Hi, integrators keep asking us for a palletizing cell with a collaborative arm, to stand at the end of one customer's packing line and move to another line a few times a year. They want two pallet places, so that the line runs on while a full pallet is taken away. We'd build about 50 a year. It's a middle-priced product: cost matters, but so does uptime. The arm must be our own design, repairable joint by joint with hand tools. Controls can be bought.

The arm is rated for 20 kg, gripper included. Cartons weigh up to 12 kg and run from 300 x 250 x 150 to 600 x 400 x 300 mm, eight a minute, stacked to 1.6 m with the pallet. Pallets are 144 mm high, 1,200 x 800 or 1,200 x 1,000. Trucks bring them from the front, and the driver shouldn't have to open anything. The integrator brings the infeed conveyor to the rear, with its own guarding. We get a floor of 4.5 m wide by 4 m deep. The whole cell stays under 900 kg, and a forklift with adjustable forks, 1,150 x 120 x 45, must carry the machine.

Supply is single-phase 230 V, 16 A, and air at 6 bar. The tool face is ISO 9409-1-50-4-M6, so other grippers fit. The hall is dry, with carton dust and the odd splash, so IP54 for the arm. Drivers push a pallet home with 2,000 N, and people lean on the fence or the controls with 300 N. Safety distances follow ISO 13855. We have an ordinary machine builder's shop for machining, sheet metal, welding, printing and paint, and suppliers for castings, forgings, extrusions, mouldings, rubber, gears and electronics.

The designer's answer:

## The far corner sets the arm

Each pallet lies lengthwise beside a long base, whose side sensors reach 399 mm from the arm's axis. The smallest carton in the far corner is then 1,274 mm across and 535 mm along, or 1,382 mm away. The wrist is offset 176 mm aside and 129 mm forward, so it must come to √(1,381.8² − 176²) − 129 = 1,241.5 mm.

The shoulder stands at 1,400 mm. On the bottom layer the wrist is 886 mm below it, which asks for √(1,241.5² + 886²) = 1,525 mm of arm. Lifting a 300 mm carton over a 1.6 m stack asks for 1,435 mm. Links of 825 and 746 mm give 1,571 mm, and 1,700 mm to the flange's axis.

## Choices weighed

| Taken | Alternative | Why it loses |
|---|---|---|
| Pallets on both sides of the arm | Both in front of it | Even if they touch the pedestal and each other, the far carton needs at least 1,567 mm of arm, which leaves no room for any gap |
| Fixed pedestal, top at 1,170 mm | Lifting column | One more axis, while the fixed shoulder reaches bottom and top |
| Pedestal 200 square, 8 wall | 120 square, 5 wall | At 841 N m the gripper moves 1.25 mm instead of 0.17 |
| Fence with a light curtain in front | No guard, arm at 250 mm/s | A 4 m round trip takes 16 s; 7.5 s are allowed |
| Three joint sizes | Six large joints | Reducers, motors and brakes alone add 23 kg at the wrist and 360 N m, past the shoulder's peak |

## Torque, joint by joint

All joints share one layout: strain wave reducer with a crossed roller bearing, frameless motor, spring brake, two encoder rings and a drive board. Reducer efficiency is taken as 0.75. Base and wrist 3 lift nothing; they are sized to bring an estimated 100 and 0.62 kg m² to full speed in 0.6 s.

| Joint | Needs, N m | Motor gives | Reducer, mean / peak |
|---|---|---|---|
| Base | about 350 | 696 | 586 / 841 |
| Shoulder | 690 | 696 | 586 / 841 |
| Elbow | about 270 | 306 | 281 / 459 |
| Wrist 1 and 2 | about 30 | 94 | 64 / 107 |
| Wrist 3 | about 3 | 94 | 64 / 107 |

At the shoulder the payload alone asks 20 x 9.81 x 1.7 = 334 N m; the links bring the estimate to 690. That is above the reducer's mean rating, so the arm may be stretched level for only part of its cycle. The shoulder brake holds 5 x 160 = 800 N m, between the load and the reducer's peak.

Links join by spigots with radial screws. At 841 N m each of the 24 M6 carries 841,000 / 80 / 24 = 440 N of torque load. The upper arm's waist, 128 mm across with a 5 mm wall, sees about 15 N/mm².

One processor reads the motor's ring, another the output's, and either can remove torque and close the brake. Travel limits are in software only.

## Gripping a carton smaller than the gripper

The foam has 48 cells of 22 mm, each behind a 0.8 mm restrictor. The smallest carton covers 36. The 12 open ones leak about 4 l/min each, 24 l/min per ejector, which moves 60 l/min at −0.5 bar. Grip is 36 x 380 mm² x 0.05 = 684 N against a weight of 118 N.

## A base that a truck can lift

Two tubes, 160 x 80 x 5, run the length of the base and open at the rear. Their mouths are 150 x 70 mm and they take forks 1,303 mm deep. The pedestal bolts to a pad welded across them. Base, pedestal and console weigh an estimated 400 kg, which resists tipping with 400 x 9.81 x 0.357 = 1,400 N m, twice the stretched arm's moment.

## The open front costs speed

The curtain stands 520 mm from a pallet's near end. At full speed the arm is taken to stop in 0.72 s, so against reaching through the curtain ISO 13855 asks 1,600 x 0.72 + 128 = 1,280 mm. At a quarter of the speed it needs 0.23 s, and the standard's minimum of 500 mm applies. The monitored speed therefore rises from a quarter at 520 mm to full at 1,280 mm. Over a pallet's inner near corner the elbow comes nearer than 520 mm, and the same rule slows the arm further there. A broken curtain latches. Nothing senses a person inside, so the reset button sits behind the pedestal, from where the bays' far sides are in view over a low stack, and a button outside the curtain must then start the arm. A 1.6 m stack hides someone who crouches behind it, so safety scanners near the floor must block that start while anyone is inside; their places have to be worked out.

## Leads and hose

Mains runs through the hollow base to the controller. The arm's cable climbs inside the pedestal to a plug in the foot, and the harness goes on through 21 and 12 mm bores on the joint axes. Air and the ejectors' 24 V supply take a 32 mm hose outside; the ejectors' signals come from a socket on the tool flange. The hose slides in two eyes on the upper arm, which feeds the elbow's slack, and is gripped on the forearm. Coiled tubes take up the gripper's turning.

## What the main pieces are made of

| Pieces | Material | Process, and what it asks |
|---|---|---|
| Base, plinth, pedestal, console, beams, posts | S235 | Laser cut, folded or sawn; welded, powder coated; no tooling at 50 a year |
| Pedestal top | S235 | Ground and drilled after welding, which would warp a finished face |
| Controller hood | Stainless 304 | Folded, welded, passivated |
| Joint housings, upper arm, forearm elbow | A356 | Sand cast round one core; only seats and joints machined |
| Foot, forearm tube, wrist plug, tool flange, motor cans | 6061 | Turned, then drilled; slots milled |
| Output flanges | 7075 | Turned; threads in rims down to 8 mm thick |
| Rotor shafts | C45 | Turned, milled flat for brake and ring |
| Caps; lids | ABS; PA12 | Moulded, parted on the seam; sintered |
| Gripper plate; restrictor sheet | 6061; 5052 | Laser cut and milled; drilled |
| Bands | EPDM | Cut from sleeving |
| Drive boards | FR4 | Etched, parts placed by machine |

Reducers, motors, bearings, brakes, encoders, controller, switchgear, curtain, ejectors and mesh panels are bought.

## Assembly and service

Base and plinth are bolted together, then take pedestal, hood, controller and console. Each joint is built on the bench. The arm is stacked from the foot outward, with each finished lead passed through the next bore; then the caps close. Gripper and hose follow. Stops, beams and fence go up on site. A joint comes out after its bands, radial screws and two caps.

For a move the rear fence, its floor beam and the tubes between it and the pallet stops come away first, because the truck enters there. The closed 930 mm rear panel unscrews, and the integrator's conveyor guard takes its place.

## Check against the brief

| Target | Verdict |
|---|---|
| 20 kg rating | Not shown: with the load centred under the flange, 690 of 696 N m leaves 1% on an estimated load and an assumed efficiency. Both are to be tested, as is the cycle's mean on the shoulder reducer; if they fall short, the shoulder needs a stronger motor or reducer |
| 12 kg cartons | Met: about 18 kg with the 6 kg gripper |
| Carton sizes | Met on force; porous board to be tested |
| Eight a minute | **Missed** over much of the pallet. Planned moves take 6.5 s at full speed, but only its rear 440 mm lies outside the slowed zone. The curtain must stand at least 1,280 − 520 = 760 mm further out. Its line then runs in front of the console, so fixed guards must close the way past that and leave its buttons outside; the elbow's lead and the 4 m depth have to be worked out |
| 1.6 m stack | Met: 1,435 of 1,571 mm |
| Both pallets, nothing to open | Met: bays 1,411 mm wide |
| Line runs on while a pallet is taken away | **Missed**: one curtain spans both bays, so a truck stops the arm until someone resets it, and the infeed must buffer cartons meanwhile. Each bay needs its own curtain, a reset button on its own side, and a powered guard toward the arm, which may work on only while that is shut; a fixed one would bar its way to the pallet. The guard's room and the distances have to be worked out |
| 4.5 x 4 m floor | 3,980 x 3,419 mm as drawn, and 3,673 deep with the console door open; to be checked with the curtain further out |
| Under 900 kg | Estimated 720 kg, without the guards and curtain still to be added; to be weighed |
| Forklift | Forks fit; the centre of mass, estimated 900 mm in, is to be tested |
| 230 V, 16 A; 6 bar | Met on ratings: 2,240 W steady of 3,680; peaks of 3,240 W, before losses, last only seconds. The ejectors are rated at 6 bar; what reaches them behind the regulator is to be measured |
| Tool face | Met: four M6 on a 50 mm circle, 31.5 mm pilot, 6 mm pin hole |
| IP54 arm | To be tested |
| 2,000 N on a stop | Met: 8 N/mm² in the stop, under 190 in the rear beam if it works alone, of 235 |
| 300 N lean | Front post 60 N/mm², corner lugs up to 212, console floor about 72, all under 235; the plinth's top plate under the console and the six posts without anchors are to be tested |
| ISO 13855 | **Missed** for reaching over the curtain: its top beam is only 1,560 mm up, which asks for more distance than the arm keeps. The curtain must rise until reaching over adds no more than the 128 mm for reaching through; that height, and taller front posts, have to be worked out. Distances for reaching through hold only for a 0.72 s stop. Swung down level, the loaded arm leaves the shoulder's reducer 841 − 690 = 151 N m to stop about 100 kg m² from 2.09 rad/s, which takes 1.4 s, so a lower speed there has to be worked out; stopping times to be measured on the built cell. **Missed** through the fence too: its 47 mm openings ask 850 mm by ISO 13857, and the pallets lie about 460 mm behind them, so it needs a finer mesh, which must also close the 90 mm gap above the floor beams |
| Own arm, hand tools | Met by exchanging whole joints: a blade lifts the lids, and hexagon keys undo the M3 to M6 screws |
| Middle price | Not costed; the cap moulds weigh heavily at this volume |
| Uptime | Not shown: the reducers' life in this cycle and the time to exchange a joint have to be worked out |

The model that follows still has one low curtain, too near the pallets and across both bays, only one reset button and an unwatched floor, and it lacks the finer mesh, the powered guards toward the arm and the fixed guards by the console. It can't be released until all of this is put right.

design.py (build123d, millimetres) builds the pieces and their assembly, and ends with product, the parts list, where each made piece names the folder of its shop programs. Its other words: bodies: what moves as one, the first standing still; joins: how the copies of a body hold; joints: a tree, each at 0 in the pose drawn; stops: copies that meet at the end of a range; couples: gears, screws, belts and cables; cables: drawn only; order: each copy with the way it comes from, and how far; show: about six seconds of the product at work; yearly: how many are made in a year; spec: the ratings, loads, sizes and flows of such a product; drives: what moves each axis; tools: tool points with their payload. Part 1 of 5:

FILE: design.py
"""Relocatable cobot palletizer, 20 kg: base, console, controller, six-axis arm, foam gripper and fence."""

import functools
import math
from types import SimpleNamespace

from build123d import *


STEEL, ALLOY, CAST = "mild steel S235", "aluminium 6061-T6", "aluminium A356"

# ---------------------------------------------------------------- standard sizes
PITCH = {3: 0.5, 4: 0.7, 5: 0.8, 6: 1, 8: 1.25, 10: 1.5, 12: 1.75}  # ISO 261, coarse
CLEAR = {3: 3.4, 4: 4.5, 5: 5.5, 6: 6.6, 8: 9, 10: 11, 12: 13.5}  # ISO 273, medium
CAP_HEAD = {3: 5.5, 4: 7, 5: 8.5, 6: 10, 8: 13, 10: 16, 12: 18}  # ISO 4762
KEY = {3: 2.5, 4: 3, 5: 4, 6: 5, 8: 6, 10: 8, 12: 10}
BUTTON_HEAD = {4: 7.6, 5: 9.5, 6: 10.5, 8: 14, 10: 17.5}  # ISO 7380
SUNK_HEAD = 2.24  # ISO 10642, in diameters
HEX_HEAD = {8: (13, 5.3), 10: (16, 6.4)}  # ISO 4017: across flats, height
WELD_NUT = {8: (14, 6.5), 10: (17, 8)}  # DIN 929: across flats, height
RIVET_NUT = {6: (9, 12), 8: (11, 14)}  # flush head: hole, length
SLIP, SOCKET_PLAY, SPIGOT_PLAY = 0.04, 0.1, 0.1  # play, on the diameter: of turned pilots; of a can in its housing; of a link's spigot, which the screws take up
BOND, RACE_PLAY = 0.06, 0.03  # play of bonded seats; of bearing rings and hubs that slide on
PRESS, RACE_PRESS = 0.05, 0.012  # interference on the shaft: of the cable tubes; of bearing seats, k5
LEAD = 0.5  # lead-in chamfer
SPIGOT_RELIEF = 0.3  # a link bears on its socket's mouth, and its spigot stops this far short of the floor
# Diamond pins, by the hole that they enter: the shank, its seat's depth, how far its shoulder lies under the face, and the head's play.
# The hole may lie three times that play off its place.
DIAMOND = {3: (4, 4, 0.2, 0.02), 5: (6, 6, 0.2, 0.03), 6: (8, 8, 0.2, 0.04), 10: (12, 10, 0.6, 0.07)}  # the last allows for rolled plate
PIN_PRESS, PIN_FLANK = 0.01, 30  # the shank's interference, m6; the angle of the head's flanks

# ---------------------------------------------------------------- joints
# A joint's z runs toward its output from the underside of the reducer's flange; its side port looks along +x.
SEAM_ANGLE = 21  # of the cut between housing and cap
CAP_WALL, LID_T, GASKET_T, GASKET_GAP = 3, 2, 2, 1.35  # the sponge gasket is squeezed by a third
BOARD_T, BEARING_W, STEADY_W, AIR_GAP = 1.6, 7, 4, 0.6
POST_ANGLE, PORT_FLARE, SINK, BAND_GRIP, BUSH_L, LEAD_ANGLE = 60, 4, 0.3, 0.6, 5, 25
RING_GAP, RING_FLOOR, OUT_RING_H, SET_SCREW, TUBE_FLAT, TUBE_HEAD = 1.4, 1, 6, (3, 6), 0.4, 2  # the rings pass 0.5 over their chips
RIB_ANGLES, RIB, RIB_LAP, RIB_PLAY, RIB_DRAFT = range(45, 316, 30), (4, 1.5), 4, 0.15, 0.5  # the cap's ribs reach into the housing
CLOCK_PIN, CLOCK_PROUD, CLOCK_Z, KEYWAY = (3, 8), 1.5, 4.5, (3.2, 3, 7)  # a spigot's one dowel, and its keyway in the socket: width, depth, length
SLIDE_T, SLIDE_ROOM = 0.5, 0.5  # the ring of slide tape that a band runs on; how much wider it is than the band's lap
ZERO_HOLE, PRY_NOTCH = (3, 2), (8, 2)
HEAT_SINK, HEAT_SINK_CORNER, HEAT_SINK_SCREWS, HEAT_SINK_SEAT = (29.5, 44.5, 55, 51), 9, [(49, -9), (49, 9)], 23.5  # inner edge, leg, outer edge, width
GAP_PAD, PAD_SQUEEZE, PIN_ROOM = (12, 35, 3), 0.6, 5.5  # the pad covers the transistors only; the sink is cut back under the motor socket's pins
BOARD_SCREWS, BOARD_SCREW_HOLE = [(HEAT_SINK[0] + GAP_PAD[0] / 2, s * 21.5) for s in (-1, 1)], 3.2  # draw the board onto the sink at both ends of the pad

# What sits behind the motor; base, shoulder and elbow share one set. Sockets: radius and angle. Plug: height when mated.
# Scales, of the motor's and the output's ring: pole pairs, and the width of a pole, for which its sensor is built.
HEAVY = SimpleNamespace(
    name="Heavy", journal=35, shaft_bore=30, flat=0.8, bearing=47, race=38.4, end_wall=14, tube=25, tube_wall=2, tube_seat=28, steady=32, steady_race=27.5,
    brake=88, brake_h=24, brake_r=39, m=4, brake_screw=30, ring=56, ring_h=9, out_ring=44, scales=((64, 1.28), (32, 2)), board=118, board_hole=28, post_r=49,
    low_post=35, high_post=45, post_af=7, stud=7, cap_screw=10, lead_hole=10, lead_sides=(-1, 1), power=5.6, signal=3, lead=2.5, plug=24, phase_pitch=11.4, pin_pitch=5.7,
    sockets={"bore": (46, 90), "port": (46, 270), "motor": (47.5, 0), "brake": (47, 150), "wrist": (46, 210), "bore signals": (48, 107), "port signals": (48, 253), "wrist signals": (51.3, 205)},
    pegs={"motor": (4.8, 16.7)})
LIGHT = SimpleNamespace(
    name="Light", journal=20, shaft_bore=16.5, flat=0.6, bearing=32, race=23.8, end_wall=10, tube=15, tube_wall=1.5, tube_seat=17, steady=21, steady_race=17.5,
    brake=54, brake_h=14, brake_r=23, m=3, brake_screw=20, ring=34, ring_h=6, out_ring=34, scales=((32, 1.5), (32, 1.5)), board=76, board_hole=17, post_r=32.5,
    low_post=22, high_post=25, post_af=5.5, stud=6, cap_screw=8, lead_hole=6.5, lead_sides=(1,), lead_r=29.5, power=3, signal=3, lead=1.5, plug=17.5, phase_pitch=3, pin_pitch=3,
    sockets={"bore": (27, 90), "port": (27, 270), "motor": (31, 0), "brake": (32, 158), "tool": (31, 204), "bore signals": (33.5, 90), "port signals": (33.5, 270)}, pegs={})


def joint_size(**sizes):
    """The sizes of one joint, and the heights along its axis that follow from them."""
    j = SimpleNamespace(**sizes)
    j.seat_z = -j.can_flange
    j.skirt_z = j.gear_t + j.gear_m + 1
    j.mouth_z = j.skirt_z + j.gap  # where the next link begins
    j.band_z = j.mouth_z + j.band / 2
    j.flange_z = j.mouth_z + j.socket
    j.rim_wall = (j.spigot - j.out) / 2  # of the output flange, round the reducer's pilot
    j.slide_r, j.slide_z = j.r - j.band_t - SLIDE_T, j.skirt_z - j.lap - SLIDE_ROOM  # the slide ring's seat on the skirt
    j.port_z = j.band_z - j.band_to_port
    j.port_x = j.axis_to_band + j.band / 2
    j.seam_z = j.port_z - j.port_to_seam
    j.cap_z = j.port_z - j.port_to_cap
    j.can_z = j.stator_z - j.coil - j.coil_room - j.rear.end_wall
    j.can_r = j.stator / 2 + min(j.can_wall + 1, 4)
    j.bearing_z = j.can_z + 2
    j.brake_z = j.can_z - j.rear.brake_h
    j.steady_z = j.stator_z + 1  # the cable tube's bearing in the rotor shaft
    j.board_z = j.can_z - j.rear.low_post
    j.ring_z = j.board_z + RING_GAP  # the motor's ring faces the board from one side,
    j.out_ring_z = j.board_z - BOARD_T - RING_GAP  # the output's from the other
    j.shaft_z = j.ring_z + RING_FLOOR
    j.tube_z = j.out_ring_z - OUT_RING_H + RING_FLOOR
    j.cap_bore_z = j.seam_z + j.cap_bore / 2 * math.tan(math.radians(SEAM_ANGLE)) + RIB_LAP + 2
    j.post_z = j.board_z - BOARD_T - j.rear.high_post
    j.port = Location((j.port_x + j.mouth_z, 0, j.port_z), (0, -90, 0))  # the joint or link that plugs into the port
    return j


LARGE = joint_size(
    name="Large", rear=HEAVY, r=91, taper=6, round=18, blend=10, band=18, band_t=2, gap=1, lap=3, lid=130,
    band_to_port=109, axis_to_band=118, port_to_seam=69, port_to_cap=145,
    wall=6, seat_ring=16, cap_bore=166, spigot=160, socket=20, rim_m=6, rim_n=24, rim_screw=16, rim_through=False, key=(6, 20),
    gear=170, gear_t=14, gear_pcd=158, gear_m=6, gear_n=12, gear_screw=30, body=140, depth=40,
    out_z=30, out=135, out_pcd=122, out_m=6, out_n=16, out_screw=20,
    in_z=-48, in_d=64, in_pcd=55, in_screw=12, in_web=7, in_shaft=55, in_bore=46,
    stator=115, stack=35, stator_bore=87, rotor_bore=72, coil=6.5, coil_room=8, stator_z=-95, can_flange=5, can_wall=3.5)
MEDIUM = joint_size(
    name="Medium", rear=HEAVY, r=76, taper=4, round=15, blend=8, band=12, band_t=2, gap=0.5, lap=2, lid=110,
    band_to_port=85, axis_to_band=97, port_to_seam=60, port_to_cap=134,
    wall=5.5, seat_ring=15, cap_bore=139, spigot=134, socket=17, rim_m=4, rim_n=24, rim_screw=14, rim_through=False, key=(5, 16),
    gear=142, gear_t=11, gear_pcd=132, gear_m=5, gear_n=12, gear_screw=25, body=115, depth=32.5,
    out_z=25, out=110, out_pcd=100, out_m=5, out_n=16, out_screw=16,
    in_z=-39.5, in_d=56, in_pcd=47, in_screw=12, in_web=7, in_shaft=44, in_bore=36,
    stator=100, stack=25, stator_bore=76, rotor_bore=62, coil=6, coil_room=8, stator_z=-76, can_flange=4, can_wall=3)
SMALL = joint_size(
    name="Small", rear=LIGHT, r=49, taper=2, round=8, blend=5, band=9, band_t=1.5, gap=0.5, lap=2, lid=74,
    band_to_port=64.5, axis_to_band=64.5, port_to_seam=37, port_to_cap=80,
    wall=4.5, seat_ring=10, cap_bore=88, spigot=86, socket=13, rim_m=3, rim_n=12, rim_screw=10, rim_through=True, key=(3, 10),
    gear=90, gear_t=8, gear_pcd=84, gear_m=3, gear_n=12, gear_screw=16, body=74, depth=25.5,
    out_z=19, out=70, out_pcd=62, out_m=3, out_n=16, out_screw=10,
    in_z=-31.5, in_d=36, in_pcd=30, in_screw=10, in_web=5.5, in_shaft=26, in_bore=21,
    stator=70, stack=18, stator_bore=51, rotor_bore=40, coil=4.5, coil_room=3, stator_z=-51, can_flange=3, can_wall=2)

# ---------------------------------------------------------------- links
ARM_Z = 1170  # top of the pedestal
SHOULDER_H, UPPER_ARM, FOREARM, FORE_X, FLANGE_H = 230, 825, 746, -47, 136.5
TURN, DROOP, TWIST = 1, 2, 6
FOOT_D, FOOT_RIM, FOOT_FLARE, FOOT_PCD, FOOT_SEAT, FOOT_SCOOP, FOOT_N = 245, 12, 88, 215, 15, 24, 6
FOOT_PINS, FOOT_PIN, FOOT_LEDGE, SOCKET_PLATE_T, SOCKET_PLATE_PCD = (30, 150), (8, 20), 63, 3, 161
ARM_SOCKET, ARM_PLUG, ARM_CABLE_D, ARM_CABLE_HOLE = (32, 40, 22), (44, 100), 14, 50  # threads and length; diameter and length
FOOT_H = SHOULDER_H - LARGE.band_to_port + LARGE.band / 2
ARM_L = UPPER_ARM - LARGE.port_x - MEDIUM.port_x
ARM_ROWS = [(32, 89), (185, 70), (320, 64), (440, 67), (535, 75)]  # height, radius; straight beyond, under the clamps
ARM_WALL, ARM_COLLAR = 5, 15
ARM_ENDS = (SPIGOT_RELIEF - LARGE.socket, ARM_L + MEDIUM.socket - SPIGOT_RELIEF)
ELBOW_END, ELBOW_STUB, ELBOW_STUB_R = 68, 105, 51  # from the forearm's axis; from the elbow's axis
ELBOW_HATCH = 92
TUBE_D, TUBE_COLLAR = 100, 10
TUBE_WALL, TUBE_LAP, TUBE_BOND, TUBE_BORE, TUBE_M, TUBE_N, TUBE_SCREW = 4, 45, 0.2, 68, 5, 6, 12
TUBE_SEAT = 93  # both ends of the drawn tube are bored
TUBE_SPIGOT = TUBE_SEAT - TUBE_BOND
TUBE_L = FOREARM - SMALL.port_x - TUBE_COLLAR - ELBOW_STUB
TOOL_Z = SMALL.port_z + FLANGE_H
TOOL_PCD, TOOL_PILOT, TOOL_DOWEL, TOOL_FLOOR = 50, 31.5, 6, 16  # ISO 9409-1-50-4-M6
TOOL_SOCKET_Z, TOOL_SOCKET_ANGLE = 45, -15
TOOL_THREAD, TOOL_SPOT = (10, 0.75), (16, 0.8)  # panel thread of an IEC 61076-2-104 socket; the spot face for its seal
HOSE_D, CLAMP_W, CLAMP_T = 32, 26, 3
SLIDING_EYE, FIXED_EYE = HOSE_D + 3, HOSE_D - 1  # the hose slides along the upper arm, and the forearm's rubber eyes grip it
ARM_CLAMPS = [(18, -4), (556, -27)]  # height on the upper arm; angle from its back
CLAMP_EYE = [120, 108, 92, 92]  # from each link's axis to the hose

# ---------------------------------------------------------------- gripper
ADAPTER_D, ADAPTER_H = 90, 42
ADAPTER_PCD, ADAPTER_PILOT, ADAPTER_PIN_ANGLE = 72, (25, 4), 135
GRIP_L, GRIP_W, GRIP_T, GRIP_R, FOAM_T = 380, 250, 15, 8, 25
FOAM_SEAM_X, FOAM_SEAM = 90, (2, 6)
ZONE_X, EJECTOR = 108, (115, 180, 42)
PLENUM, PLENUM_DEPTH, PLENUM_RIB, PORT_D, PORT_RING, KEY_HOLE = (56, 206), 5, 8, 16, (20, 2), 12
PLENUMS = [s * ZONE_X + u * (PLENUM[0] + PLENUM_RIB) / 2 for s in (-1, 1) for u in (-1, 1)]
SIEVE_T, SIEVE_HOLE, CELL_D, CELL_PITCH, FOAM_KEY_HOLE = 1.5, 0.8, 22, 36, 18
CELLS = [(s * ZONE_X + (i - 1.5) * CELL_PITCH, (k - 2.5) * CELL_PITCH) for s in (-1, 1) for i in range(4) for k in range(6)]
SIEVE_SCREWS = [(x, y) for x in (-162, -54, 54, 162) for y in (-113, 113)] + [(0, -70), (0, 70)]
EJECTOR_SCREWS, FITTING_Y = [(-40, 70), (40, -70)], -70
AIR_COIL, CORD_COIL = ((-76, 842, 2243), 28, 16.4, 4), ((-70, 915, 2235), 19, 6.5, 5)  # behind wrist 1: top centre, radius, pitch, turns

# ---------------------------------------------------------------- base
BASE_X, BASE_FRONT, BASE_REAR, DECK_Z, DECK_T = 363, -630, 685, 205, 10
UNDER_Z = DECK_Z - DECK_T
SIDE_T, STUB_Z = 6, 35
SKID, SKID_Y = (250, 100, 5), (-405, 95, 554)
# The rails are the fork tubes: closed all round, open at the rear, for forks 1150 long; the centre of mass lies 900 in
RAIL, RAIL_X, PAD, PAD_T = (160, 80, 5), 125, 330, 15
DUCT_D, DUCT_Z, DUCT_X, OUTLET_X = 60, 145, (-250, 0, 250), (-225, -20, 20, 225)
FIELD_SOCKET, FIELD_PLUG = (16, 12, 14), (15, 44)  # M12, IEC 61076-2-101: threads and length; diameter and length
BASE_EARTH_AT, TOOTHED_T, TONGUE_T = (-60, 90), 0.6, 8
DECK_SLOTS, DECK_SLOT = (-455, -315), (250, 10)
DECK_JOINT = [(x, -570) for x in (-255, -80, 80, 255)]
DECK_SCREWS = [(284, -420), (284, -280), (345, 10)]
DECK_GLANDS, DECK_AIR, DECK_VALVE, NAME_PLATE = [(300, -135), (315, -95)], (226, 170), (300, 190), (240, 462)
STRAP_Y, STRAP_BOLTS, STRAP_L = -552, (98, 165), 150
SIDE_SENSOR_Y, SIDE_SENSOR_Z, SHROUD, SHROUD_WALL = (-442, 15, 480), 110, (180, 120, 36), 4
SIDE_SENSOR_PLUG, SIDE_SENSOR_PLUG_L, SIDE_SENSOR_H, COVER_T, COVER_PLAY = 20, 12, 30, 3, 0.6
COVER_POST = SimpleNamespace(m=5, post_af=8, stud=6)
SHROUD_SCREWS = [(-76, 46), (76, 46), (0, -46)]
PLINTH_X, PLINTH_NOSE, PLINTH_FRONT, PLINTH_CORNER, PLINTH_Z, SKIRT_T, SKIRT_Z = 372, 210, -1515, -1330, 200, 3, 5
PLINTH_T = PLINTH_Z - UNDER_Z
VENT, VENT_CUT, VENT_Z = 150, 125, 113
LUG = (100, 60, 15)
HATCH, HATCH_Y, HATCH_HINGE = (240, 160), -705, (150, 22, 3)
COLUMN, COLUMN_WALL, COLUMN_R = 200, 8, 16
COLUMN_FOOT, COLUMN_FOOT_T, COLUMN_TOP, COLUMN_TOP_T, COLUMN_BORE = 290, 12, 272, 19.6, 80  # the top is ground from 20 plate
COLUMN_Z = DECK_Z + COLUMN_FOOT_T
COLUMN_L = ARM_Z - COLUMN_TOP_T - COLUMN_Z
COLUMN_BOLTS = [(x, y) for x in (-125, 0, 125) for y in (-125, 0, 125) if x or y]
COLUMN_PINS, COLUMN_PIN = [(-125, -62), (62, 125)], (10, 20)  # a dowel and a diamond pin
COLUMN_SEATS = (COLUMN_PIN[0], DIAMOND[COLUMN_PIN[0]][0])  # their holes in the deck
REGULATOR_Z, REGULATOR_SCREW = 450, 30
RESET_AT, RESET_THREAD = (50, 800), 19  # on the pedestal's rear face
ARM_CABLE_Z, AIR_Z, SIGNAL_Z, HOSE_Z, HOSE_THREAD, HOSE_OFF = 600, 660, 715, 844, 25, 55

# ---------------------------------------------------------------- hood and controller
HOOD_X, HOOD_NEAR, HOOD_FAR, HOOD_LOW, HOOD_TOP, HOOD_LIP, HOOD_T, HOOD_FAR_T = 130, -786, -199, 385, 1036, 20, 2, 3
HOOD_WINDOW = (-40, 465, 750)  # from x, between these heights
STAY_D, STAY_WALL, STAY_L = 20, 5, -HOOD_FAR - COLUMN / 2
HOOD_BOLTS = [(x, z) for x in (-60, 60) for z in (428, 950)]
CONTROLLER, CONTROLLER_AT, CONTROLLER_FEET = (145, 380, 385), (45, -588), 25
LEAD_X, LEAD_Z = 70, (500, 550, 685)  # where mains, stop circuit and network enter the controller
CONTROLLER_SCREWS = [(x, y) for x in (-45, 45) for y in (-150, 150)]

# ---------------------------------------------------------------- console
DESK_X, DESK_FRONT, DESK_BACK, DESK_LOW, DESK_TOP, DESK_SLOPE, DESK_T = 212, -1497, -1143, 1005, 1205, 32, 2
DESK_LEDGE, DESK_NECK = -1103, 1142  # the top overhangs the back
DESK_BOLTS = [(x, y) for x in (-110, 110) for y in (-1440, -1260)]
DESK_DUCT, DESK_DUCT_Y, DESK_FLOOR_T = (150, 100), -1350, 5
DOOR_X, DOOR_LOW, DOOR_TOP, DOOR_GAP = 140, 270, 930, 2
DOOR_FRAME, SEAL_ROOM, SEAL, DOOR_EARTH_AT = 12, 5, (8, 1.2), (90, 460)  # the seal's width and wall
DOOR_RIB, DOOR_RIB_X = (30, 15, 600), -55
HINGE, HINGE_Z, HINGE_HOLES = (64, 66, 7), (325, 602, 880), (21, 24)
LOCK_X, LOCK_Z = -110, 600
STOP_TRAVEL = 4
STOP_UP, BUTTON_X, BEACON_X, BEACON_Y = 52, 101, 145, -1139  # up the slope from its front edge; across
PENDANT, PENDANT_UP, PENDANT_TILT, CRADLE, CHEEK_H = (290, 190, 26), 115, 7, (292, 180, 18), 9
PENDANT_PORT_AT = (-1230, 960)
PANEL, PANEL_Z, PANEL_OFF = (240, 600, 2), 600, 12
PANEL_SCREWS = [(x, z) for x in (-105, 105) for z in (-285, 285)]
DIN_Z, WIREWAY_Z, DIN_L, DIN_SCREW = (-190, 0, 190), (-95, 95), 220, 100
ISOLATOR_AT, INLET_AT, EARTH_AT, PLUG_AT, PLUG_D = (-1320, 880), (-1220, 300), (-160, 380), (-760, -700), 54

# ---------------------------------------------------------------- fence
FENCE_X, FENCE_FRONT, FENCE_REAR, FENCE_TOP = 1870, -1085, 1760, 2155  # to the backs of the posts
BEAM, BEAM_WALL = 50, 4
POST_W, POST_D, POST_T, PANEL_W, GATE_W = 100, 60, 3, 1195, 930
POST_BOLTS = [(x, z) for x in (-33, 33) for z in (80, 220)]
CURTAIN_SCREWS, RAIL_Z, RAIL_IN, SHELF_Z = (340, 1545), (150, 1330, 2130), 24, 2040
SIDE_POSTS = [FENCE_FRONT + POST_W / 2 + k * (PANEL_W + POST_W) for k in range(3)]
REAR_POSTS = [s * ((GATE_W + POST_W) / 2 + k * (PANEL_W + POST_W)) for s, k in ((-1, 1), (-1, 0), (1, 0), (1, 1))]
CURTAIN_Z, TRUNK_Z, TRUNK = (285, 1570), (160, 2010), 30  # the curtain stands in the front posts, the trunking in a rear one
BRACKET_H, BRACKET_D, BRACKET_T, POST_BAR_T = 240, 60, 4, 15
POST_FOOT, POST_ANCHORS = (POST_W - 2 * BRACKET_T, 116, 12), (28, 94)
MESH, WIRE, MESH_RAIL, MESH_FACE, TRAY, BRACE, BRACE_TAIL = 50, 3, 20, 9.5, (50, 20), 25, 12
STOP_H, STOP_IN, STOP_OUT, STOP_BOLT_Z, STOP_EYE = 140, 255, 1110, 65, (447, 25, 115, 26)
CROSS_X, TAB, TAB_HOLES, UPSTAND = (625, 1040), (75, 34, 6), (22, 52), (90, 10)
STOP_FIXING, SLEEVE_D, SLEEVE_WALL = [(280, 120), (330, 120)], 16, 2.5
SLEEVES = STOP_FIXING + [(x, STOP_BOLT_Z) for x in CROSS_X]
CROSS_FROM = BASE_REAR + BEAM + UPSTAND[1]
REAR_FACE = FENCE_REAR - BEAM


# ================================================================ shared features
UP = (Align.CENTER, Align.CENTER, Align.MIN)
DOWN = (Align.CENTER, Align.CENTER, Align.MAX)
FLIP = Rot(180, 0, 0)


def frame(origin, x_dir, z_dir):
    return Location(Plane(origin, x_dir, z_dir))


def on_circle(diameter, count, z=0, start=0):
    return [Rot(0, 0, start + k * 360 / count) * Pos(diameter / 2, 0, z) for k in range(count)]


def round_rim(radius, count, z):
    """Places that look outward from a cylinder."""
    return [at * Rot(0, 90, 0) for at in on_circle(2 * radius, count, z, 180 / count)]


def at_height(points, z):
    return [Pos(x, y, z) for x, y in points]


def shape(points, plane=Plane.XY):
    """A sketch through the points; a third number chamfers that corner."""
    corners = []
    for before, point, after in zip(points[-1:] + points[:-1], points, points[1:] + points[:1]):
        here = Vector(*point[:2])
        corners += [here + (Vector(*other[:2]) - here).normalized() * point[2] for other in (before, after)] if len(point) > 2 else [here]
    if sum(a.X * b.Y - a.Y * b.X for a, b in zip(corners, corners[1:] + corners[:1])) < 0:
        corners.reverse()
    with BuildSketch(plane) as sketch:
        Polygon(*[(c.X, c.Y) for c in corners], align=None)
    return sketch.sketch


def half_section(points):
    """Radius and height round a turned piece."""
    return shape(points, Plane.XZ)


def folded(points, thickness, radius, plane=Plane.XY):
    """The section of a bent sheet: one face follows the points, and the metal lies to their left."""
    points = [Vector(*p) for p in points]
    ways = [(b - a).normalized() for a, b in zip(points, points[1:])]
    lefts = [Vector(-w.Y, w.X) for w in ways]
    with BuildSketch(plane) as sketch:
        with BuildLine():
            for off in (0, thickness):
                last = points[0] + lefts[0] * off
                for corner, a, b, na, nb in zip(points[1:], ways, ways[1:], lefts, lefts[1:]):
                    turn = math.atan2(a.cross(b).Z, a.dot(b))
                    back = (radius + thickness * (turn > 0)) * math.tan(abs(turn) / 2)
                    start, end = corner - a * back + na * off, corner + b * back + nb * off
                    Line(last, start)
                    TangentArc(start, end, tangent=a)
                    last = end
                Line(last, points[-1] + lefts[-1] * off)
            Line(points[0], points[0] + lefts[0] * thickness)
            Line(points[-1], points[-1] + lefts[-1] * thickness)
        make_face()
    return sketch.sketch


def drill(places, diameter, depth, above=0):
    """Holes down from each place; a tapped hole is drawn at its major diameter."""
    with Locations(*[at * Pos(0, 0, above) for at in places]):
        Cylinder(diameter / 2, depth + above, align=DOWN, mode=Mode.SUBTRACT)


def countersink(places, m, depth):
    """For ISO 10642 screws whose heads lie level with each place."""
    head = SUNK_HEAD * m / 2
    drill(places, CLEAR[m], depth)
    with Locations(*[at * Pos(0, 0, 1) for at in places]):
        Cone(1, head + 1, head, align=DOWN, mode=Mode.SUBTRACT)


def tap_depth(m, grip):
    """Depth of a blind hole that a screw enters by grip."""
    return math.ceil(2 * (grip + 3.2 * PITCH[m])) / 2


def block(x0, x1, y0, y1, z0, z1, mode=Mode.ADD):
    with Locations(((x0 + x1) / 2, (y0 + y1) / 2, (z0 + z1) / 2)):
        Box(abs(x1 - x0), abs(y1 - y0), abs(z1 - z0), mode=mode)


def disc(diameter, z0, z1, mode=Mode.ADD):
    with Locations((0, 0, min(z0, z1))):
        Cylinder(diameter / 2, abs(z1 - z0), align=UP, mode=mode)


def hexagon(flats, z0, z1, mode=Mode.ADD):
    with BuildSketch(Plane.XY.offset(z0)) as sketch:
        RegularPolygon(flats / 2, 6, major_radius=False)
    extrude(sketch.sketch, z1 - z0, mode=mode)


def slab(length, width, radius, z0, z1, at=(0, 0), mode=Mode.ADD):
    with BuildSketch(Plane.XY.offset(z0)) as sketch:
        with Locations(at):
            RectangleRounded(length, width, radius)
    extrude(sketch.sketch, z1 - z0, mode=mode)


def slots(places, length, width, depth):
    """Round-ended slots along each place's x, down from it."""
    for at in places:
        with BuildSketch(Plane(at)) as sketch:
            SlotOverall(length, width)
        extrude(sketch.sketch, -depth, mode=Mode.SUBTRACT)


def box_tube(width, height, wall, length, radius=None):
    """Hollow section along z, from 0."""
    radius = radius or 2 * wall
    slab(width, height, radius, 0, length)
    slab(width - 2 * wall, height - 2 * wall, radius - wall, 0, length, mode=Mode.SUBTRACT)


# ================================================================ fasteners
@functools.cache
def make_screw(standard, m, length):
    with BuildPart() as screw:
        tip = [(0, -length), (m / 2, -length, m / 10)]
        if standard == "ISO4762":
            revolve(half_section(tip + [(m / 2, 0), (CAP_HEAD[m] / 2, 0), (CAP_HEAD[m] / 2, m, m / 12), (0, m)]), Axis.Z)
            hexagon(KEY[m], 0.45 * m, m, Mode.SUBTRACT)
        elif standard == "ISO7380":
            head, high = BUTTON_HEAD[m] / 2, 0.55 * m
            revolve(half_section(tip + [(m / 2, 0), (head, 0), (head, 0.15 * high), (0.9 * head, 0.4 * high), (0.42 * head, high), (0, high)]), Axis.Z)
            hexagon(0.6 * m, 0.2 * m, high, Mode.SUBTRACT)
        elif standard == "ISO10642":
            head = SUNK_HEAD * m / 2
            revolve(half_section(tip + [(m / 2, m / 2 - head), (head, 0), (0, 0)]), Axis.Z)
            hexagon(0.64 * m, -0.44 * m, 0, Mode.SUBTRACT)
        else:
            revolve(half_section(tip + [(m / 2, 0), (0, 0)]), Axis.Z)
            hexagon(HEX_HEAD[m][0], 0, HEX_HEAD[m][1])
    return screw.part


@functools.cache
def make_ring(outside, bore, height):
    """Bearing rings, bands, straps and spacers, standing on z = 0."""
    with BuildPart() as ring:
        disc(outside, 0, height)
        disc(bore, 0, height, Mode.SUBTRACT)
    return ring.part


def make_dowel(diameter, length):
    with BuildPart() as pin:
        revolve(half_section([(0, 0), (diameter / 2, 0, LEAD), (diameter / 2, length, LEAD), (0, length)]), Axis.Z)
    return pin.part


def make_diamond_pin(hole):
    """Its shank is pressed onto the floor of its seat, z = 0, and the mating piece covers its shoulder. The head bears on two lands, at +y and -y, and is free along x."""
    shank, seat, sunk, play = DIAMOND[hole]
    r, head, land, shoulder, top = (shank + PIN_PRESS) / 2, (hole - play) / 2, hole / 12, seat - sunk, seat + hole
    waist = land + head * math.tan(math.radians(PIN_FLANK))
    with BuildPart() as pin:
        revolve(half_section([(0, 0), (r, 0, LEAD), (r, shoulder), (head, shoulder), (head, top, LEAD), (0, top)]), Axis.Z)
        for s in (-1, 1):
            flanks = [(s * land, head), (s * waist, 0), (s * land, -head), (s * hole, -head), (s * hole, head)]
            extrude(shape(flanks, Plane.XY.offset(shoulder)), top - shoulder, mode=Mode.SUBTRACT)
    return pin.part


def make_set_screw(m, length):
    """ISO 4026; its socket's end is z = 0."""
    with BuildPart() as screw:
        revolve(half_section([(0, -length), (m / 2, -length, m / 8), (m / 2, 0), (0, 0)]), Axis.Z)
        hexagon(m / 2, -2, 0, Mode.SUBTRACT)
    return screw.part


def make_bearing_ring(face, race, width):
    with BuildPart() as ring:
        balls = [(race / 2, 0.7 * width), (race / 2 - 0.6, 0.7 * width), (race / 2 - 0.6, 0.3 * width), (race / 2, 0.3 * width)]
        revolve(half_section([(race / 2, 0), (face / 2, 0), (face / 2, width), (race / 2, width)] + balls), Axis.Z)
    return ring.part


def make_standoff(rear, length):
    with BuildPart() as standoff:
        hexagon(rear.post_af, 0, length)
        disc(rear.m, -rear.stud, 0)
        drill([Pos(0, 0, length)], rear.m, 8)
    return standoff.part


def make_rivet_nut(m):
    hole, length = RIVET_NUT[m]
    return make_ring(hole, m, length)  # drawn without the bulge that setting raises behind the wall


def make_panel_nut(thread, flats, height):
    with BuildPart() as nut:
        hexagon(flats, 0, height)
        disc(thread, 0, height, Mode.SUBTRACT)
    return nut.part


# ================================================================ joint pieces
def gear_holes(j, z):
    return on_circle(j.gear_pcd, j.gear_n, z, 180 / j.gear_n)


def output_holes(j, z):
    return on_circle(j.out_pcd, j.out_n, z)


def input_holes(j, z):
    return on_circle(j.in_pcd, 6, z, 30)


def post_holes(rear, z):
    return on_circle(2 * rear.post_r, 3, z, POST_ANGLE)


def brake_holes(rear, z):
    return on_circle(2 * rear.brake_r, 3, z, POST_ANGLE)


def gear_key(j, z):
    """The dowel that clocks can and reducer in the housing."""
    return on_circle(j.gear_pcd, 1, z, 180)


def output_key(j, z):
    return on_circle(j.out_pcd, 1, z, 180 + 180 / j.out_n)


def output_seat(j):
    """In the flange, for the diamond pin that clocks it on the reducer; the pilot alone centres it."""
    return output_key(j, j.out_z)[0] * FLIP


def clock_pin(j, out=0):
    """The dowel in a spigot that brings the screw holes in line; it has play in its keyway, and bears no load."""
    return Location((-j.spigot / 2 - out, 0, j.mouth_z + CLOCK_Z), (0, -90, 0))


def zero_hole(j):
    """A gauge that enters this hole and two of the link's screw heads sets the axis to its zero."""
    return [Location((0, j.r, j.seat_z - 4), (-90, 0, 0))]


def rim_screws(j):
    """They squeeze the socket onto the spigot; at the reducer's peak torque and as much moment, none bears a quarter of its strength in shear."""
    return round_rim(j.r - j.band_t - SINK, j.rim_n, j.band_z)


def cut_socket(j, place):
    """The end of a link that takes a joint's flange: bore, shoulder, the band's recess, the keyway and the radial screws."""
    bore, recess = j.spigot / 2, j.r - j.band_t
    mouth = [(0, j.mouth_z - 5), (j.r + 5, j.mouth_z - 5), (j.r + 5, j.mouth_z + j.band), (recess, j.mouth_z + j.band), (recess, j.mouth_z), (bore, j.mouth_z, LEAD), (bore, j.flange_z), (0, j.flange_z)]
    with BuildPart() as tool:
        revolve(half_section(mouth), Axis.Z)
        wide, deep, long = KEYWAY
        with BuildSketch(Plane.XY.offset(j.mouth_z - 1)):
            with Locations((-bore, 0)):
                SlotOverall(2 * deep, wide)
        extrude(amount=long + 1)
    add(place * tool.part, mode=Mode.SUBTRACT)
    countersink([place * at for at in rim_screws(j)], j.rim_m, recess - bore + 1)


def tap_spigot(j, place, through=False):
    """The threads for a socket's radial screws, blind or through a flange's rim, and the hole for the dowel."""
    grip = j.rim_screw - (j.r - j.band_t - SINK - j.spigot / 2)
    drill([place * at for at in round_rim(j.spigot / 2, j.rim_n, j.band_z)], j.rim_m, j.rim_wall + 1 if through else tap_depth(j.rim_m, grip), 0.5)
    drill([place * clock_pin(j)], CLOCK_PIN[0], CLOCK_PIN[1] - CLOCK_PROUD, 0.5)


@functools.cache
def barrel(name, inset, top):
    """The outside of housing and cap as one body, or a body that lies inset within it."""
    j = SIZES[name]
    with BuildPart() as body:
        with BuildSketch(Plane.XZ):
            with BuildLine():
                Polyline((j.r - j.taper - inset, j.cap_z), (0, j.cap_z), (0, top), (j.r - inset, top))
                ThreePointArc((j.r - inset, top), (j.r - inset - j.taper / 5, (top + j.cap_z) / 2), (j.r - j.taper - inset, j.cap_z))
            make_face()
        revolve(axis=Axis.Z)
    return body.part


SIZES = {j.name: j for j in (LARGE, MEDIUM, SMALL)}


def seam_plane(j, off=0):
    """Between housing and cap; its z looks into the cap."""
    return Plane(Location((0, 0, j.seam_z), (0, 180 + SEAM_ANGLE, 0))).offset(off)


def housing_skin(j, stock=0):
    """Barrel and side port, blended."""
    with BuildPart() as skin:
        add(barrel(j.name, 0, j.skirt_z))
        with Locations(Location((0, 0, j.port_z), (0, 90, 0))):
            Cone(j.r - PORT_FLARE, j.r, j.port_x, align=UP, rotation=(0, 0, 180))
        fillet(skin.edges().filter_by(GeomType.BSPLINE), j.blend)
        split(bisect_by=seam_plane(j, stock), keep=Keep.BOTTOM)
    return skin.part


def housing_room(j, beyond=10):
    """The cored room of a housing, out through its three openings."""
    neck, under = j.body / 2 + j.can_wall - 2, j.seat_z - j.seat_ring
    wide, narrow = j.r - j.wall - j.taper / 8, j.cap_bore / 2 - 2
    end = j.seam_z - j.r * math.tan(math.radians(SEAM_ANGLE))
    with BuildPart() as room:
        with Locations(Location((0, 0, j.port_z), (0, 90, 0))):
            Cylinder(j.spigot / 2 - 5, j.port_x + beyond, align=UP)
        block(-j.r, j.r, -j.r, j.r, under - 6, j.r, Mode.SUBTRACT)  # leaves the seat's ring whole
        revolve(half_section([(0, j.skirt_z + beyond), (neck, j.skirt_z + beyond), (neck, under), (wide, under - (wide - neck) * 0.6), (narrow, j.cap_bore_z + 2), (narrow, end - beyond), (0, end - beyond)]), Axis.Z)
    return room.part


def make_housing(j):
    skirt, seat = j.gear / 2 + 0.5, j.body / 2 + j.can_wall
    under = j.seat_z - j.seat_ring - 3
    with BuildPart() as housing:
        add(housing_skin(j))
        add(housing_room(j), mode=Mode.SUBTRACT)
        revolve(half_section([(0, j.skirt_z + 1), (skirt + LEAD, j.skirt_z + 1), (skirt + LEAD, j.skirt_z), (skirt, j.skirt_z - LEAD), (skirt, j.seat_z), (seat, j.seat_z), (seat, under), (0, under)]), Axis.Z, mode=Mode.SUBTRACT)
        drill(gear_holes(j, j.seat_z), j.gear_m, tap_depth(j.gear_m, j.gear_screw - j.gear_t - j.can_flange))
        drill(gear_key(j, j.seat_z), j.key[0], 0.4 * j.key[1])
        disc(j.cap_bore, j.cap_z, j.cap_bore_z, Mode.SUBTRACT)  # locates the cap
        drill(zero_hole(j), *ZERO_HOLE)
        add(Pos(0, 0, j.slide_z) * make_ring(2 * j.port_x, 2 * j.slide_r, j.skirt_z - j.slide_z + 1), mode=Mode.SUBTRACT)
        cut_socket(j, j.port)
    return housing.part


def cap_skin(j):
    with BuildPart() as skin:
        add(barrel(j.name, 0, j.skirt_z))
        fillet(skin.edges().group_by(Axis.Z)[0], j.round)
    return skin.part


def cap_ribs(j):
    """They stand past the rim and into the housing's bore, which then takes every knock on the cap."""
    outer, (deep, thick) = j.cap_bore / 2 - RIB_PLAY, RIB
    with BuildPart() as wall:
        add(make_ring(2 * j.r + 2, 2 * outer, -j.cap_z).moved(Pos(0, 0, j.cap_z)))
        split(bisect_by=seam_plane(j, GASKET_GAP), keep=Keep.BOTTOM)
    with BuildPart() as ribs:
        for angle in RIB_ANGLES:
            tip = j.seam_z - outer * math.cos(math.radians(angle)) * math.tan(math.radians(SEAM_ANGLE)) + RIB_LAP
            with BuildSketch(Plane(Rot(0, 0, angle) * Pos(outer - deep, 0, tip) * FLIP)):
                Rectangle(j.r - outer + deep - 1, thick, align=(Align.MIN, Align.CENTER))
            extrude(amount=tip - j.cap_z - LID_T - 1, taper=-RIB_DRAFT)
        add(barrel(j.name, 1, j.skirt_z), mode=Mode.INTERSECT)
        add(cap_skin(j), mode=Mode.INTERSECT)
        add(wall.part, mode=Mode.SUBTRACT)
    return ribs.part


def make_cap(j):
    rear, floor = j.rear, j.cap_z + LID_T
    with BuildPart() as cap:
        add(cap_skin(j))
        split(bisect_by=seam_plane(j, GASKET_GAP), keep=Keep.TOP)
        with BuildPart(mode=Mode.SUBTRACT) as room:
            add(barrel(j.name, CAP_WALL, j.skirt_z))
            split(bisect_by=Plane.XY.offset(floor + CAP_WALL), keep=Keep.TOP)
            fillet(room.edges().group_by(Axis.Z)[0], j.round - CAP_WALL - 1)
        add(cap_ribs(j))
        with Locations(*post_holes(rear, floor + 1)):
            Cone(CAP_HEAD[rear.m] / 2 + 2.8, CAP_HEAD[rear.m] / 2 + 2.3, j.post_z - floor - 1, align=UP)
        disc(j.lid + 0.6, j.cap_z, floor, Mode.SUBTRACT)
        drill(post_holes(rear, j.post_z), CLEAR[rear.m], 60)
        with Locations(*post_holes(rear, j.post_z - CAP_WALL)):
            Cone(CAP_HEAD[rear.m] / 2 + 1, CAP_HEAD[rear.m] / 2 + 0.4, 40, align=DOWN, mode=Mode.SUBTRACT)
    return cap.part


def make_lid(j):
    """Covers the cap's screws; the outer face looks down."""
    r = j.lid / 2
    with BuildPart() as lid:
        revolve(half_section([(0, 0), (r, 0), (r, -LID_T - 1, 1), (0.78 * r, -LID_T - 1), (0.7 * r, -LID_T), (0.46 * r, -LID_T), (0.42 * r, -LID_T - 0.8), (0, -LID_T - 0.8)]), Axis.Z)
        wide, deep = PRY_NOTCH  # a blade goes down it and under the lid
        extrude(shape([(r, 0), (r - deep - 4, 0), (r - deep, -1), (r - deep, -LID_T - 1), (r, -LID_T - 1)], Plane.XZ), wide / 2, both=True, mode=Mode.SUBTRACT)
    return lid.part


def make_gasket(j):
    """Lies on the seam, where the barrel is cut to an ellipse."""
    r = j.r - j.taper * ((j.skirt_z - j.seam_z) / (j.skirt_z - j.cap_z)) ** 1.9 - 0.3
    long, inner = 1 / math.cos(math.radians(SEAM_ANGLE)), j.cap_bore / 2 + 0.7
    with BuildPart() as gasket:
        with BuildSketch():
            Ellipse(r * long, r)
            Ellipse(inner * long, inner, mode=Mode.SUBTRACT)
        extrude(amount=GASKET_T)
    return gasket.part


def band_width(j, seals):
    return j.band + (j.gap + j.lap if seals else 0)


def make_band(j, seals=False):
    """Rubber band that is stretched over the radial screws. At a turning joint it reaches over the slit, and seals on the slide ring."""
    with BuildPart() as band:
        disc(2 * j.r, j.band - band_width(j, seals), j.band)
        disc(2 * (j.r - j.band_t - BAND_GRIP), j.band - band_width(j, seals), j.band, Mode.SUBTRACT)
    return band.part


def make_slide_ring(j):
    return make_ring(2 * (j.slide_r + SLIDE_T), 2 * j.slide_r, j.skirt_z - j.slide_z)


def make_motor_can(j):
    rear, outer, stator = j.rear, j.body / 2 + j.can_wall - SOCKET_PLAY / 2, j.stator / 2 + BOND / 2
    step, floor, bearing = -j.depth - 1, j.can_z + rear.end_wall, (rear.bearing + RACE_PLAY) / 2
    with BuildPart() as can:
        revolve(half_section([
            (j.body / 2 + SLIP / 2, 0, LEAD), (j.gear / 2, 0), (j.gear / 2, j.seat_z), (outer, j.seat_z), (outer, step - 5, LEAD), (j.can_r, step - 5), (j.can_r, j.can_z, LEAD),
            (bearing - 1.5, j.can_z), (bearing - 1.5, j.bearing_z - 0.5), (bearing, j.bearing_z - 0.5), (bearing, floor, LEAD), (stator - 2, floor), (stator - 2, j.stator_z), (stator, j.stator_z), (stator, step, LEAD), (j.body / 2 + SLIP / 2, step)]), Axis.Z)
        drill(gear_holes(j, 0), CLEAR[j.gear_m], j.can_flange)
        drill(gear_key(j, 0), j.key[0], j.can_flange)
        drill(can_threads(j), rear.m, tap_depth(rear.m, rear.stud))
        drill(lead_holes(j), rear.lead_hole, rear.end_wall - 4 * (rear is HEAVY), 1)
    return can.part


def can_threads(j):
    """For standoffs, brake and heat sink."""
    rear = j.rear
    return [at * FLIP for at in post_holes(rear, j.can_z) + brake_holes(rear, j.can_z) + at_height(HEAT_SINK_SCREWS if rear is HEAVY else [], j.can_z)]


def lead_holes(j):
    """Where the stator's leads leave the can, six to a hole: at its side, or through its end where the housing leaves no room there."""
    rear = j.rear
    hole = Location((j.can_r, 0, j.can_z + rear.end_wall + rear.lead_hole / 2 + 0.2), (0, 90, 0)) if rear is HEAVY else Location((rear.lead_r, 0, j.can_z), (0, 180, 0))
    return [Rot(0, 0, side * LEAD_ANGLE) * hole for side in rear.lead_sides]


def make_rotor_shaft(j):
    rear, hub, journal = j.rear, (j.rotor_bore - BOND) / 2, (j.rear.journal - RACE_PLAY) / 2
    front, collar, hub_end, end = j.in_z + 3, j.stator_z + j.stack + 2, j.stator_z - 2, j.shaft_z
    seat, steady = (rear.journal + RACE_PRESS) / 2, (rear.steady + RACE_PLAY) / 2
    with BuildPart() as shaft:
        revolve(half_section([
            (j.in_d / 2 + SLIP / 2, front, 0.3), (hub + 3, front, LEAD), (hub + 3, collar), (hub, collar), (hub, hub_end, LEAD), (journal + 1.5, hub_end), (journal + 1.5, j.bearing_z + BEARING_W),
            (seat, j.bearing_z + BEARING_W), (seat, j.bearing_z - 0.5), (journal, j.bearing_z - 1), (journal, end, LEAD), (rear.shaft_bore / 2, end), (rear.shaft_bore / 2, j.steady_z - 1),
            (steady - 0.8, j.steady_z), (steady, j.steady_z), (steady, j.in_z, LEAD), (j.in_d / 2 + SLIP / 2, j.in_z)]), Axis.Z)
        drill(input_holes(j, j.in_z), CLEAR[rear.m], j.in_web)
        drill(input_holes(j, j.in_z - j.in_web), CAP_HEAD[rear.m] + 0.5, j.in_z - j.in_web - hub_end)
        block(rear.journal / 2 - rear.flat, journal + 1, -journal, journal, end, j.can_z - 0.5, Mode.SUBTRACT)  # drives the brake disc and the ring
    return shaft.part


def make_output_flange(j):
    rim, tube = (j.spigot - SPIGOT_PLAY) / 2, j.rear.tube_seat / 2
    with BuildPart() as flange:
        revolve(half_section([(j.out / 2 + SLIP / 2, j.mouth_z, LEAD), (rim, j.mouth_z), (rim, j.flange_z, LEAD), (tube, j.flange_z, LEAD), (tube, j.out_z), (j.out / 2 + SLIP / 2, j.out_z)]), Axis.Z)
        drill(output_holes(j, j.flange_z), CLEAR[j.out_m], j.flange_z - j.out_z)
        drill([output_seat(j)], *DIAMOND[j.key[0]][:2])
        tap_spigot(j, Location(), j.rim_through)
    return flange.part

def make_cable_tube(j):
    """Lines the spinning bore and carries the output's encoder ring: pressed into the flange up to its head, and borne in the rotor shaft."""
    rear, top = j.rear, j.flange_z + TUBE_HEAD
    bore, body, seat = rear.tube / 2 - rear.tube_wall, (rear.tube - RACE_PLAY) / 2, (rear.tube_seat + PRESS) / 2
    with BuildPart() as tube:
        revolve(half_section([(bore, top, 1), (seat + 2, top), (seat + 2, j.flange_z), (seat, j.flange_z), (seat, j.out_z, LEAD), (body, j.out_z), (body, j.tube_z, LEAD), (bore, j.tube_z)]), Axis.Z)
        block(rear.tube / 2 - TUBE_FLAT, rear.tube, -body, body, j.tube_z, j.out_ring_z, Mode.SUBTRACT)  # for the ring's set screw
    return tube.part


PAD_BED, PAD_CHANNEL = HEAVY.low_post - GAP_PAD[2] + PAD_SQUEEZE, GAP_PAD[1] + 1


def make_heat_sink():
    """Stands on the motor can's end, z = 0, and reaches over the brake to the board's bridge. The board lies on the lands beside the pad."""
    (inner, leg, outer, wide), top = HEAT_SINK, HEAVY.low_post
    with BuildPart() as sink:
        extrude(shape([(inner, -wide / 2), (outer, -wide / 2, HEAT_SINK_CORNER), (outer, wide / 2, HEAT_SINK_CORNER), (inner, wide / 2)]), top)
        block(inner, leg, -wide, wide, 0, HEAVY.brake_h + 1, Mode.SUBTRACT)
        block(inner + GAP_PAD[0], outer, -wide, wide, top - PIN_ROOM, top, Mode.SUBTRACT)
        block(inner, outer, -PAD_CHANNEL / 2, PAD_CHANNEL / 2, PAD_BED, top, Mode.SUBTRACT)
        drill(at_height(HEAT_SINK_SCREWS, top), CLEAR[HEAVY.m], top)
        drill(at_height(HEAT_SINK_SCREWS, top), CAP_HEAD[HEAVY.m] + 0.5, top - HEAT_SINK_SEAT)
        drill(at_height(BOARD_SCREWS, top), 3, top)
    return sink.part


def make_gap_pad():
    """Drawn at its free thickness."""
    wide, long, thick = GAP_PAD
    with BuildPart() as pad:
        block(HEAT_SINK[0], HEAT_SINK[0] + wide, -long / 2, long / 2, 0, thick)
    return pad.part


def socket_place(rear, name):
    """On the board, which faces away from the output."""
    radius, angle = rear.sockets[name]
    return radius * math.cos(math.radians(angle)), -radius * math.sin(math.radians(angle))


def make_drive_board(rear):
    """The sockets and the output's angle sensor face +z; the motor's sensor is underneath."""
    with BuildPart() as board:
        disc(rear.board, 0, BOARD_T)
        drill([Pos(0, 0, BOARD_T)], rear.board_hole, BOARD_T)
        drill(post_holes(rear, BOARD_T), rear.m + (0.3 if rear.m == 4 else 0.2), BOARD_T)
        if rear is HEAVY:
            drill(at_height(BOARD_SCREWS, BOARD_T), BOARD_SCREW_HOLE, BOARD_T)
            drill([Pos(*socket_place(rear, name)) * Pos(*peg, BOARD_T) for name, peg in rear.pegs.items()], 1.8, BOARD_T)
    return board.part


# ---------------------------------------------------------------- bought for the joints
def make_reducer_case(j):
    with BuildPart() as case:
        revolve(half_section([
            (j.in_shaft / 2 + 0.4, -j.depth), (j.body / 2, -j.depth, 0.8), (j.body / 2, 0), (j.gear / 2, 0), (j.gear / 2, j.gear_t, LEAD), (j.body / 2, j.gear_t), (j.body / 2, j.skirt_z - 0.5, 0.8),
            (j.out / 2 + 0.1, j.skirt_z - 0.5), (j.out / 2 + 0.1, 2), (j.in_shaft / 2 + 0.4, 2)]), Axis.Z)
        drill(gear_holes(j, j.gear_t), CLEAR[j.gear_m], j.gear_t)
        drill(gear_key(j, j.gear_t), j.key[0], j.gear_t)
    return case.part


def make_reducer_output(j):
    with BuildPart() as output:
        revolve(half_section([(j.in_shaft / 2 + 0.4, 2.1), (j.out / 2, 2.1), (j.out / 2, j.out_z, LEAD), (j.in_shaft / 2 + 0.4, j.out_z)]), Axis.Z)
        drill(output_holes(j, j.out_z), j.out_m, 2 * j.out_m)
        drill(output_key(j, j.out_z), j.key[0], j.key[1] / 2 + 1)
    return output.part


def make_reducer_input(j):
    with BuildPart() as shaft:
        revolve(half_section([(j.in_bore / 2, j.in_z), (j.in_d / 2, j.in_z, 0.3), (j.in_d / 2, -j.depth - 0.2), (j.in_shaft / 2, -j.depth - 0.2), (j.in_shaft / 2, j.out_z - 1), (j.in_bore / 2, j.out_z - 1)]), Axis.Z)
        drill([at * FLIP for at in input_holes(j, j.in_z)], j.rear.m, j.in_screw - j.in_web + 1)
    return shaft.part


def make_stator(j):
    outer, inner, top = j.stator / 2, j.stator_bore / 2, j.stator_z + j.stack
    with BuildPart() as stator:
        revolve(half_section([
            (inner, j.stator_z), (inner + 1.3, j.stator_z), (inner + 1.3, j.stator_z - j.coil, 1.5), (outer - 2.5, j.stator_z - j.coil, 1.5), (outer - 2.5, j.stator_z), (outer, j.stator_z),
            (outer, top), (outer - 2.5, top), (outer - 2.5, top + j.coil, 1.5), (inner + 1.3, top + j.coil, 1.5), (inner + 1.3, top), (inner, top)]), Axis.Z)
    return stator.part


def make_rotor(j):
    with BuildPart() as rotor:
        disc(j.stator_bore - 2 * AIR_GAP, j.stator_z - 2, j.stator_z + j.stack + 2)
        disc(j.rotor_bore, j.stator_z - 2, j.stator_z + j.stack + 2, Mode.SUBTRACT)
    return rotor.part


def make_brake_body(rear):
    """Flange, armature, springs and coil; it hangs from z = 0."""
    bore, room = rear.journal / 2 + 3, rear.brake_r - rear.m
    with BuildPart() as brake:
        revolve(half_section([(bore, 0), (rear.brake / 2, 0), (rear.brake / 2, -rear.brake_h, 1), (bore, -rear.brake_h), (bore, -6.1), (room, -6.1), (room, -2.9), (bore, -2.9)]), Axis.Z)
        drill(brake_holes(rear, 0), CLEAR[rear.m], rear.brake_h)
    return brake.part


def make_brake_disc(rear):
    with BuildPart() as rotor:
        disc(2 * (rear.brake_r - rear.m) - 1, -6, -3)
        disc(rear.journal + 5, -12, -1)
        with BuildSketch() as bore:
            Circle((rear.journal + SLIP) / 2)
            with Locations((rear.journal - rear.flat + SLIP, 0)):
                Rectangle(rear.journal, rear.journal, mode=Mode.SUBTRACT)
        extrude(amount=-12, mode=Mode.SUBTRACT)
    return rotor.part


def ring_screw(shaft, flat, depth):
    """Where a ring's set screw bears on its flat; the shaft's end is z = 0."""
    return Location((shaft / 2 - flat, 0, depth / 2), (0, 90, 0))


def ring_thread(outside, height):
    return ring_screw(outside, 0, height - RING_FLOOR)


def make_encoder_ring(outside, height, shaft, bore):
    """A cup that sits on its shaft's end, z = 0."""
    seat = (shaft + RACE_PLAY) / 2
    with BuildPart() as ring:
        revolve(half_section([(bore / 2, -RING_FLOOR, 0.6), (outside / 2, -RING_FLOOR), (outside / 2, height - RING_FLOOR), (seat, height - RING_FLOOR, 0.3), (seat, 0), (bore / 2, 0)]), Axis.Z)
        drill([ring_thread(outside, height)], SET_SCREW[0], (outside - shaft) / 2 + 1)
    return ring.part


def make_motor_ring(rear):
    return make_encoder_ring(rear.ring, rear.ring_h, rear.journal, rear.shaft_bore)


def make_output_ring(rear):
    return make_encoder_ring(rear.out_ring, OUT_RING_H, rear.tube, rear.tube - 2 * rear.tube_wall)


# ================================================================ links
FOOT_SOCKET = Pos(0, 0, FOOT_H + LARGE.mouth_z) * FLIP


def foot_pins(z):
    return [at for angle in FOOT_PINS for at in on_circle(FOOT_PCD, 1, z, angle)]


def make_foot():
    j, bore = LARGE, LARGE.spigot / 2 - 5
    with BuildPart() as foot:
        with BuildSketch(Plane.XZ):
            with BuildLine():
                Polyline((FOOT_D / 2, FOOT_RIM), (FOOT_D / 2, 0), (j.r - 5, 0), (j.r - 5, FOOT_LEDGE), (bore, FOOT_LEDGE), (bore, FOOT_H), (j.r, FOOT_H), (j.r, FOOT_FLARE))
                TangentArc((j.r, FOOT_FLARE), (FOOT_D / 2, FOOT_RIM), tangent=(0, -1))
            make_face()
        revolve(axis=Axis.Z)
        cut_socket(j, FOOT_SOCKET)
        slots([at * Pos(FOOT_SCOOP, 0, 0) for at in on_circle(FOOT_PCD, FOOT_N, FOOT_H)], 3 * FOOT_SCOOP, FOOT_SCOOP, FOOT_H - FOOT_SEAT)
        drill(on_circle(FOOT_PCD, FOOT_N, FOOT_SEAT), CLEAR[12], FOOT_SEAT)
        drill([at * FLIP for at in foot_pins(0)], FOOT_PIN[0], FOOT_PIN[1] / 2 + 1)
        drill([at * FLIP for at in on_circle(SOCKET_PLATE_PCD, 3, FOOT_LEDGE)], 4, tap_depth(4, 7))
    return foot.part


def make_socket_plate():
    with BuildPart() as plate:
        disc(2 * LARGE.r - 11, 0, SOCKET_PLATE_T)
        disc(ARM_SOCKET[0] + 0.3, 0, SOCKET_PLATE_T, Mode.SUBTRACT)
        drill(on_circle(SOCKET_PLATE_PCD, 3, SOCKET_PLATE_T), CLEAR[4], SOCKET_PLATE_T)
    return plate.part
